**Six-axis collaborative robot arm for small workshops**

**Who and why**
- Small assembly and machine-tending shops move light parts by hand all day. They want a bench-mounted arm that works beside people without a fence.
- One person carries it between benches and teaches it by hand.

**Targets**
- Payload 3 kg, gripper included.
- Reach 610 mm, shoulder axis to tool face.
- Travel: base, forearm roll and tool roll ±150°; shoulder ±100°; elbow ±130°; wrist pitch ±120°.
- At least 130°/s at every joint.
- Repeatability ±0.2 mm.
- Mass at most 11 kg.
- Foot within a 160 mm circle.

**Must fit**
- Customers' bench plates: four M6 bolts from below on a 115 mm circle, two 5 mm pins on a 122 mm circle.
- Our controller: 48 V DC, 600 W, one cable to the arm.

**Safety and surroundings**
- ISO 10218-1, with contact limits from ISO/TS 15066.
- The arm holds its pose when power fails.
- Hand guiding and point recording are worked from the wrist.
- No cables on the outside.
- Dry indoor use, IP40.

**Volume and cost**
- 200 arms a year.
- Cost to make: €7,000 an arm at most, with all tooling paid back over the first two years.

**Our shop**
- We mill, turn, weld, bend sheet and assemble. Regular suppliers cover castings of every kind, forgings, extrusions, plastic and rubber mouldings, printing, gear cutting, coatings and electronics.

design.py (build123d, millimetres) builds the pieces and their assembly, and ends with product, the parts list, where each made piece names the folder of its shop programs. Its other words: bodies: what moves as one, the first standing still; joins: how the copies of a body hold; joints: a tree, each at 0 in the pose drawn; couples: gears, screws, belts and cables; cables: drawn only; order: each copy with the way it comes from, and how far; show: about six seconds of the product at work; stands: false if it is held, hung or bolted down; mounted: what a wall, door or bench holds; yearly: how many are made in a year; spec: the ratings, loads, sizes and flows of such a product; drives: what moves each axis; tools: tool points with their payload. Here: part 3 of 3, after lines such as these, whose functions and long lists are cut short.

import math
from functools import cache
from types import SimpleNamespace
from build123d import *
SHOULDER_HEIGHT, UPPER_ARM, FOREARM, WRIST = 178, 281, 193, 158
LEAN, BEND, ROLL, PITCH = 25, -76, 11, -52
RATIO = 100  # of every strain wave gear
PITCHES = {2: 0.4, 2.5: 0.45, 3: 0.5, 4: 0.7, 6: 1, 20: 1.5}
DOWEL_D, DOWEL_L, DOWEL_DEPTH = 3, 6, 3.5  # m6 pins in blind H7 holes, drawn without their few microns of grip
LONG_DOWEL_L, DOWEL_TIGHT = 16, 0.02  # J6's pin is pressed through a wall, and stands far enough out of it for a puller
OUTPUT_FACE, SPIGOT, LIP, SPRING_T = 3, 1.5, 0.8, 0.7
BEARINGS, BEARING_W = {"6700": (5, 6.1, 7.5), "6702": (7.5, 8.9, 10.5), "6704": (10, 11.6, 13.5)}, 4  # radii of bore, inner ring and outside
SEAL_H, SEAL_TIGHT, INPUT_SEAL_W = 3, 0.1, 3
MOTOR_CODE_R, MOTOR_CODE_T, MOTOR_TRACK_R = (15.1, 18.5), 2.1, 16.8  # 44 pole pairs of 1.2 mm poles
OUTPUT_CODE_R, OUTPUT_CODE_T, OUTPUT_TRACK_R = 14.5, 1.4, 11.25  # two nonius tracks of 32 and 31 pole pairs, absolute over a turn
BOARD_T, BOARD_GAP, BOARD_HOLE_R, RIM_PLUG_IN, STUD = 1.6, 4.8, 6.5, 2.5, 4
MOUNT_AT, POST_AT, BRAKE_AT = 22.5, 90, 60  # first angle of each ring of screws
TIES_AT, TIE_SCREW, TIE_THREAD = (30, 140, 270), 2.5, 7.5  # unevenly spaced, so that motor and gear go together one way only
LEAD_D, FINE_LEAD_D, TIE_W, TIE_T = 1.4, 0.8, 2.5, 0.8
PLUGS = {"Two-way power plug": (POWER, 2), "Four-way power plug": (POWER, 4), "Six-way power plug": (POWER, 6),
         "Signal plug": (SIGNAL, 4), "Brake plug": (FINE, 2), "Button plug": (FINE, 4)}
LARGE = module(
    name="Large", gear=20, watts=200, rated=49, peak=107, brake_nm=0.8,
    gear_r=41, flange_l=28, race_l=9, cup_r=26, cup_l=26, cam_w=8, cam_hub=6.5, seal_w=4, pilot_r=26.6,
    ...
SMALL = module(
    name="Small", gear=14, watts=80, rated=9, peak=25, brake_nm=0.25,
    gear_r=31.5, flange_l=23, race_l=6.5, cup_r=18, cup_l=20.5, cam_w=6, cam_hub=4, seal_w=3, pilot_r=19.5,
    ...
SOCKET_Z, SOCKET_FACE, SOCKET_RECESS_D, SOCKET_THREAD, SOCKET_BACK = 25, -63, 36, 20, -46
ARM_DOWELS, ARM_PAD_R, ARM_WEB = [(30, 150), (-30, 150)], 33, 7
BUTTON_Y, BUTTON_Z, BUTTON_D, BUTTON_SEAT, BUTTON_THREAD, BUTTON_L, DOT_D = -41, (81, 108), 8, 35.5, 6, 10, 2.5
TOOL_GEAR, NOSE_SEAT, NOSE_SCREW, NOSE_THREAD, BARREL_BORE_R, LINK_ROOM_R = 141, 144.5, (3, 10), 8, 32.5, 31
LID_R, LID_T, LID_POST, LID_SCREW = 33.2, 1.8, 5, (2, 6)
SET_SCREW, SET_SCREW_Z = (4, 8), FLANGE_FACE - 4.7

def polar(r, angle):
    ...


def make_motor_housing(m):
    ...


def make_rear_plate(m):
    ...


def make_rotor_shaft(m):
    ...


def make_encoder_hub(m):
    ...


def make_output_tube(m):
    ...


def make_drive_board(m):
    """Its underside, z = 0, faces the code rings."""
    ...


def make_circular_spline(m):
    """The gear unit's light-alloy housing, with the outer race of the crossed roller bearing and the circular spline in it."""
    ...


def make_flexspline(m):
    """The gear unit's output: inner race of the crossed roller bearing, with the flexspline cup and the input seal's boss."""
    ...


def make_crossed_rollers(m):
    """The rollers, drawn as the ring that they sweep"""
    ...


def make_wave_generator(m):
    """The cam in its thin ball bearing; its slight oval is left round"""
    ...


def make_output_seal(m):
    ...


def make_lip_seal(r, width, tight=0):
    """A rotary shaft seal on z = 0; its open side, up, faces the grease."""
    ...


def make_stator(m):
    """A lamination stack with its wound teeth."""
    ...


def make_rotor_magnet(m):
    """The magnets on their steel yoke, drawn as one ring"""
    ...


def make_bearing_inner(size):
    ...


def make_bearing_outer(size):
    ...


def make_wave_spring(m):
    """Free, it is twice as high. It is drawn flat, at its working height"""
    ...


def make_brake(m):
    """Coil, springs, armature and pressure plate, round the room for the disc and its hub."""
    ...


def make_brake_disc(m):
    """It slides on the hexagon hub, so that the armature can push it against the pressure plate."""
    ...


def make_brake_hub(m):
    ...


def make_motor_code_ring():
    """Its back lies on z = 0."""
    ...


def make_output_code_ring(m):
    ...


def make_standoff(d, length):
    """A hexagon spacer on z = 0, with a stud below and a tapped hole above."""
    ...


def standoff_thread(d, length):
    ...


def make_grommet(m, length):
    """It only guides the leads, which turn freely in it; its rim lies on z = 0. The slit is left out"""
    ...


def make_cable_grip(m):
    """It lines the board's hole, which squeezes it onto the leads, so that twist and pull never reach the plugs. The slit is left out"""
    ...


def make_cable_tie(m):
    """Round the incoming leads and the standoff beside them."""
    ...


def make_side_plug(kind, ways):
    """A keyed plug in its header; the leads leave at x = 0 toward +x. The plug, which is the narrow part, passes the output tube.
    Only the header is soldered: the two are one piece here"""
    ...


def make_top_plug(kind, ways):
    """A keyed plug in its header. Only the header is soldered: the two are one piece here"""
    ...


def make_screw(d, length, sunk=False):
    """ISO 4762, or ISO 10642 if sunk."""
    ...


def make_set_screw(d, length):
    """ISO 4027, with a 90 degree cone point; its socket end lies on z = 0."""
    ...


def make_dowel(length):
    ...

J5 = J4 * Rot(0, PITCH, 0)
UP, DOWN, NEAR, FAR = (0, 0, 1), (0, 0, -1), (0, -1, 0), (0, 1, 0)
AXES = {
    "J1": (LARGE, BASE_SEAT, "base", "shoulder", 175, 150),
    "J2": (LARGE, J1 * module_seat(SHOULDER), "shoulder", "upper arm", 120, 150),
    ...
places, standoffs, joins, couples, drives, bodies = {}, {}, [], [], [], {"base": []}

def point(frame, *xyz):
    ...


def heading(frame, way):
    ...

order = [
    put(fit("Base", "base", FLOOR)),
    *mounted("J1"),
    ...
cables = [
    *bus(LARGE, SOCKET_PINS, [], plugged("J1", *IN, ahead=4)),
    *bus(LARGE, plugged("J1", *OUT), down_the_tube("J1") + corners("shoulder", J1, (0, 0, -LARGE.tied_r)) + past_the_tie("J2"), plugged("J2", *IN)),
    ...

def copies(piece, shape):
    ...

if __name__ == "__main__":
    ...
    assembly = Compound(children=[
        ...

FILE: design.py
        *copies("Large input seal", make_lip_seal(LARGE.nose_r, INPUT_SEAL_W)),  # Large input seal
        *copies("Large shaft seal", make_lip_seal(LARGE.journal_r, LARGE.seal_w, SEAL_TIGHT)),  # Large shaft seal
        *copies("Large output tube", make_output_tube(LARGE)),  # Large output tube
        *copies("Large motor housing", make_motor_housing(LARGE)),  # Large motor housing
        *copies("Large stator", make_stator(LARGE)),  # Large stator
        *copies("Large rotor shaft", make_rotor_shaft(LARGE)),  # Large rotor shaft
        *copies("Large rotor magnet", make_rotor_magnet(LARGE)),  # Large rotor magnet
        *copies("Large wave spring", make_wave_spring(LARGE)),  # Large wave spring
        *copies("Large rear plate", make_rear_plate(LARGE)),  # Large rear plate
        *copies("Large brake", make_brake(LARGE)),  # Large brake
        *copies("Large brake disc", make_brake_disc(LARGE)),  # Large brake disc
        *copies("Large brake hub", make_brake_hub(LARGE)),  # Large brake hub
        *copies("Large encoder hub", make_encoder_hub(LARGE)),  # Large encoder hub
        *copies("Large output code ring", make_output_code_ring(LARGE)),  # Large output code ring
        *copies("Large drive board", make_drive_board(LARGE)),  # Large drive board
        *copies("Large standoff", make_standoff(LARGE.board_screw[0], LARGE.plate_back - LARGE.board)),  # Large standoff
        *copies("Large grommet", make_grommet(LARGE, LARGE.output_web)),  # Large grommet
        *copies("Large cable grip", make_cable_grip(LARGE)),  # Large cable grip
        *copies("Large cable tie", make_cable_tie(LARGE)),  # Large cable tie
        *copies("Small circular spline", make_circular_spline(SMALL)),  # Small circular spline
        *copies("Small crossed rollers", make_crossed_rollers(SMALL)),  # Small crossed rollers
        *copies("Small flexspline", make_flexspline(SMALL)),  # Small flexspline
        *copies("Small wave generator", make_wave_generator(SMALL)),  # Small wave generator
        *copies("Small output seal", make_output_seal(SMALL)),  # Small output seal
        *copies("Small input seal", make_lip_seal(SMALL.nose_r, INPUT_SEAL_W)),  # Small input seal
        *copies("Small shaft seal", make_lip_seal(SMALL.journal_r, SMALL.seal_w, SEAL_TIGHT)),  # Small shaft seal
        *copies("Small output tube", make_output_tube(SMALL)),  # Small output tube
        *copies("Small motor housing", make_motor_housing(SMALL)),  # Small motor housing
        *copies("Small stator", make_stator(SMALL)),  # Small stator
        *copies("Small rotor shaft", make_rotor_shaft(SMALL)),  # Small rotor shaft
        *copies("Small rotor magnet", make_rotor_magnet(SMALL)),  # Small rotor magnet
        *copies("Small wave spring", make_wave_spring(SMALL)),  # Small wave spring
        *copies("Small rear plate", make_rear_plate(SMALL)),  # Small rear plate
        *copies("Small brake", make_brake(SMALL)),  # Small brake
        *copies("Small brake disc", make_brake_disc(SMALL)),  # Small brake disc
        *copies("Small brake hub", make_brake_hub(SMALL)),  # Small brake hub
        *copies("Small encoder hub", make_encoder_hub(SMALL)),  # Small encoder hub
        *copies("Small output code ring", make_output_code_ring(SMALL)),  # Small output code ring
        *copies("Small drive board", make_drive_board(SMALL)),  # Small drive board
        *copies("Small standoff", make_standoff(SMALL.board_screw[0], SMALL.plate_back - SMALL.board)),  # Small standoff
        *copies("Small grommet", make_grommet(SMALL, SMALL.output_web)),  # Small grommet
        *copies("Small cable grip", make_cable_grip(SMALL)),  # Small cable grip
        *copies("Small cable tie", make_cable_tie(SMALL)),  # Small cable tie
        *copies("Long grommet", make_grommet(LARGE, ARM_WEB)),  # Long grommet
        *copies("Motor code ring", make_motor_code_ring()),  # Motor code ring
        *copies("Bearing 6700 inner ring", make_bearing_inner("6700")),  # Bearing 6700 inner ring
        *copies("Bearing 6700 outer ring", make_bearing_outer("6700")),  # Bearing 6700 outer ring
        *copies("Bearing 6702 inner ring", make_bearing_inner("6702")),  # Bearing 6702 inner ring
        *copies("Bearing 6702 outer ring", make_bearing_outer("6702")),  # Bearing 6702 outer ring
        *copies("Bearing 6704 inner ring", make_bearing_inner("6704")),  # Bearing 6704 inner ring
        *copies("Bearing 6704 outer ring", make_bearing_outer("6704")),  # Bearing 6704 outer ring
        *copies("Two-way power plug", make_side_plug(*PLUGS["Two-way power plug"])),  # Two-way power plug
        *copies("Four-way power plug", make_side_plug(*PLUGS["Four-way power plug"])),  # Four-way power plug
        *copies("Six-way power plug", make_side_plug(*PLUGS["Six-way power plug"])),  # Six-way power plug
        *copies("Signal plug", make_side_plug(*PLUGS["Signal plug"])),  # Signal plug
        *copies("Brake plug", make_top_plug(*PLUGS["Brake plug"])),  # Brake plug
        *copies("Button plug", make_top_plug(*PLUGS["Button plug"])),  # Button plug
        *copies("Dowel", make_dowel(DOWEL_L)),  # Dowel
        *copies("Long dowel", make_dowel(LONG_DOWEL_L)),  # Long dowel
        *copies("Set screw", make_set_screw(*SET_SCREW)),  # Set screw
        *copies("Cap screw M2x5", make_screw(2, 5)),  # Cap screw M2x5
        *copies("Cap screw M2x10", make_screw(2, 10)),  # Cap screw M2x10
        *copies("Cap screw M2.5x6", make_screw(2.5, 6)),  # Cap screw M2.5x6
        *copies("Cap screw M2.5x10", make_screw(2.5, 10)),  # Cap screw M2.5x10
        *copies("Cap screw M2.5x30", make_screw(2.5, 30)),  # Cap screw M2.5x30
        *copies("Cap screw M2.5x40", make_screw(2.5, 40)),  # Cap screw M2.5x40
        *copies("Cap screw M3x10", make_screw(3, 10)),  # Cap screw M3x10
        *copies("Cap screw M3x16", make_screw(3, 16)),  # Cap screw M3x16
        *copies("Cap screw M3x25", make_screw(3, 25)),  # Cap screw M3x25
        *copies("Cap screw M4x12", make_screw(4, 12)),  # Cap screw M4x12
        *copies("Cap screw M4x14", make_screw(4, 14)),  # Cap screw M4x14
        *copies("Cap screw M4x20", make_screw(4, 20)),  # Cap screw M4x20
        *copies("Cap screw M4x30", make_screw(4, 30)),  # Cap screw M4x30
        *copies("Countersunk screw M2x6", make_screw(2, 6, sunk=True)),  # Countersunk screw M2x6
        *copies("Countersunk screw M3x8", make_screw(3, 8, sunk=True)),  # Countersunk screw M3x8
        *copies("Countersunk screw M3x10", make_screw(3, 10, sunk=True)),  # Countersunk screw M3x10
        *copies("Countersunk screw M4x10", make_screw(4, 10, sunk=True)),  # Countersunk screw M4x10
    ])

# ================================================================ product
PAINT, PALE, BARE = "#555660 paint", "#d6d6d4 paint", "aluminium"


def made(material, finish, *names):
    return {name: {"folder": name.lower().replace(" ", "_"), "material": material, "finish": finish} for name in names}


def bought(name, finish, grams, threads=(), material="steel"):
    return {"bought": name, "finish": finish, "material": material, "grams": grams} | ({"threads": list(threads)} if threads else {})


def thread(d, start, end, male=False):
    return {"male": male, "d": d, "pitch": PITCHES[d], "from": list(start), "to": list(end)}


def tapped_ring(d, r, first, z0, z1):
    return [thread(d, (*polar(r, first + 45 * k), z0), (*polar(r, first + 45 * k), z1)) for k in range(8)]


def standoff(d, length):
    threads = [thread(d, (0, 0, 0), (0, 0, -STUD), male=True), thread(d, (0, 0, length), (0, 0, length - standoff_thread(d, length)))]
    return bought(f"hexagon standoff M{d}x{length}, male-female", "brass", round(0.035 * d * length, 1), threads, "brass")


def split_grommet(hole_r, length, bore_r):
    return bought(f"split grommet {2 * hole_r:g}x{length}, bore {2 * bore_r:.1f}", "black rubber", round(0.004 * (hole_r**2 - bore_r**2) * (length + 2), 1), material="rubber EPDM")


def module_pieces(m):
    gear = f"light long-cup strain wave reducer size {m.gear}, {RATIO}:1, hollow, with crossed roller bearing and lip seals"
    motor, brake, grams = f"frameless brushless motor {2 * m.stator_r}x{m.stack}, 48 V {m.watts} W", f"spring-applied brake 48 V 5 W, {m.brake_nm} N m", m.grams
    ties = [thread(TIE_SCREW, (*polar(m.post_r, angle), m.gear_back), (*polar(m.post_r, angle), m.gear_back + TIE_THREAD)) for angle in TIES_AT]
    pieces = {
        "circular spline": bought(gear, "steel", grams["spline"], ties + tapped_ring(NOSE_SCREW[0], m.mount_r, 0, 0, -NOSE_THREAD) * (m is SMALL)),
        "flexspline": bought(gear, "steel", grams["flex"], tapped_ring(m.output_screw[0], m.output_bolt_r, MOUNT_AT, OUTPUT_FACE, OUTPUT_FACE + 2 - m.output_screw[1])),
        "wave generator": bought(gear, "blackened steel", grams["cam"]),
        "crossed rollers": bought(gear, "chrome", grams["rollers"]),
        "output seal": bought(gear, "black rubber", 1, material="rubber NBR"),
        "input seal": bought(gear, "black rubber", 1, material="rubber NBR"),
        "shaft seal": bought(f"rotary shaft seal {2 * m.journal_r:g}x{2 * (m.journal_r + SEAL_H):g}x{m.seal_w}", "black rubber", 1, material="rubber NBR"),
        "stator": bought(motor, "copper", grams["stator"]),
        "rotor magnet": bought(motor, "nickel", grams["magnet"]),
        "wave spring": bought(f"wave spring for bearing {m.bearing}, free height {2 * SPRING_T}", "steel", 0.3, material="spring steel"),
        "brake": bought(brake, "blackened steel", grams["brake"]),
        "brake disc": bought(brake, "brown plastic", grams["disc"]),
        "brake hub": bought(f"hexagon rotor hub, {m.brake_hex} across flats, bore {2 * m.hub_seat_r:g}", "steel", grams["hub"]),
        "output code ring": bought(f"magnetic nonius disc {2 * OUTPUT_CODE_R:g} mm, 32 and 31 pole pairs, bore {2 * m.tube_r - 0.5:g}", "black plastic", 4, material="ferrite"),
        "grommet": split_grommet(m.cable_hole_r, m.output_web, m.tube_bore_r),
        "cable grip": split_grommet(BOARD_HOLE_R, BOARD_T, m.bundle_r),
        "cable tie": bought(f"cable tie {TIE_W} wide", "black plastic", 0.2, material="PA6"),
        "standoff": standoff(m.board_screw[0], round(m.plate_back - m.board)),
    }
    return ({f"{m.name} {name}": piece for name, piece in pieces.items()}
            | made("aluminium 6061-T6", BARE, *(f"{m.name} {name}" for name in ("motor housing", "rear plate", "encoder hub", "output tube")))
            | made("alloy steel 42CrMo4", "steel", f"{m.name} rotor shaft") | made("FR4", "green", f"{m.name} drive board"))


product = {
    "name": "Six-axis collaborative robot arm",
    "yearly": 200,
    "pieces": {
        # The castings are heat-treated to T6 before they are machined; their steps leave that out
        **made("aluminium A356", PAINT, "Base", "Shoulder housing", "Arm inner shell", "Arm outer shell", "Elbow housing", "Wrist head", "Wrist link"),
        **made("aluminium 6061-T6", PAINT, "Shoulder hub", "Forearm tube", "Wrist hub"),
        **made("aluminium 5052-H32", PAINT, "Foot plate"),
        **made("aluminium 7075-T6", BARE, "Tool hub", "Tool flange"),
        **made("PA12", PAINT, "Shoulder cover", "Elbow cover", "Wrist cover", "Oblong cover", "Lower cap", "Upper cap", "Barrel lid"),
        **made("PA12", PALE, "Shoulder trim", "Elbow trim", "Wrist trim", "Oblong trim", "Lower ring", "Upper ring"),
        **made("rubber EPDM", "#484957 plastic", "Shoulder band", "Forearm band"),
        **module_pieces(LARGE),
        **module_pieces(SMALL),
        **{name: {"bought": f"{'ISO10642' if name.startswith('Countersunk') else 'ISO4762'} {name.split()[-1]}", "finish": "blackened steel"} for name in places if " screw M" in name},
        **{f"Bearing {size} {ring} ring": bought(f"sealed ball bearing {size}, {2 * bore_r:g}x{2 * outer_r:g}x{BEARING_W}", "steel", grams)
           for (size, (bore_r, _, outer_r)), grams in zip(BEARINGS.items(), (1, 1.7, 3)) for ring in ("inner", "outer")},
        **{name: bought(f"keyed plug and header, {ways} ways, {kind.series}", "white plastic", round(0.15 * ways, 1), material="PA6") for name, (kind, ways) in PLUGS.items()},
        "Set screw": bought("cone-point set screw ISO 4027 M{}x{}".format(*SET_SCREW), "steel", 0.5, [thread(SET_SCREW[0], (0, 0, 0), (0, 0, 0.45 * SET_SCREW[0] - SET_SCREW[1]), male=True)]),
        "Dowel": {"bought": f"ISO2338 {DOWEL_D}x{DOWEL_L}"},
        "Long dowel": {"bought": f"ISO2338 {DOWEL_D}x{LONG_DOWEL_L}"},
        "Motor code ring": bought(f"multipole magnetic ring {2 * MOTOR_CODE_R[1]:g} mm, 44 pole pairs", "black plastic", 3, material="ferrite"),
        "Long grommet": split_grommet(LARGE.cable_hole_r, ARM_WEB, LARGE.tube_bore_r),
        "Lid post": standoff(LID_SCREW[0], LID_POST),
        "Base socket": bought("round panel socket M20, 6 poles, 60 V 15 A, with dust cap", "black plastic", 25,
                              [thread(SOCKET_THREAD, (0, 0, 0), (0, 0, -8), male=True)], "PA6"),
        "Button": bought("low push button M6, 24 V 50 mA", PAINT, 2, [thread(BUTTON_THREAD, (0, 0, 0), (0, 0, -BUTTON_L), male=True)]),
    },
    "bodies": bodies,
    "joins": joins,
    "joints": [
        *[{"name": joint, "type": "hinge", "on": on, "moves": moves, "at": point(at, 0, 0, 0), "axis": heading(at, UP), "range": [-reach + drawn, reach + drawn]}
          for (joint, (_, at, *links, reach, _)), drawn in zip(AXES.items(), (0, LEAN, BEND, -ROLL, PITCH, 0))
          for on, moves in [links[::-1] if joint == "J3" else links]],
        *[{"name": f"{joint} rotor", "type": "hinge", "on": fixed, "moves": f"{joint} rotor", "at": point(at, 0, 0, m.stack_front), "axis": heading(at, UP)}
          for joint, (m, at, fixed, *_) in AXES.items()],
    ],
    "couples": couples,
    "drives": drives,
    "tools": [{"on": "Tool flange-1", "at": point(J5, 0, 0, WRIST), "payload_kg": 3}],
    "cables": cables,
    # Each length of the bus is threaded, plugged and gripped before the link or cover over it goes on; the order lists pieces only
    "order": order,
    "show": [
        {"move": {"J1": 55, "J2": 50, "J3": 10, "J4": -ROLL, "J5": -10}, "seconds": 1.4},
        {"move": {"J2": 65, "J3": 12, "J5": -25, "J6": 90}, "seconds": 0.8},
        {"move": {"J1": 0, "J2": 15, "J3": -15, "J4": 90, "J5": 20}, "seconds": 1.2},
        {"move": {"J1": -125, "J2": 60, "J3": 15, "J4": -ROLL, "J5": -25, "J6": -90}, "seconds": 1.6},
        {"move": {"J1": 0, "J2": 0, "J3": 0, "J4": 0, "J5": 0, "J6": 0}, "seconds": 1.4},
    ],
    "stands": False,
    "mounted": ["Foot plate-1", "Base-1"],
    "spec": {"grams": 9000, "volts": 48, "watts": 600, "mates": [["Base-1", "PCD 115"]]},
}
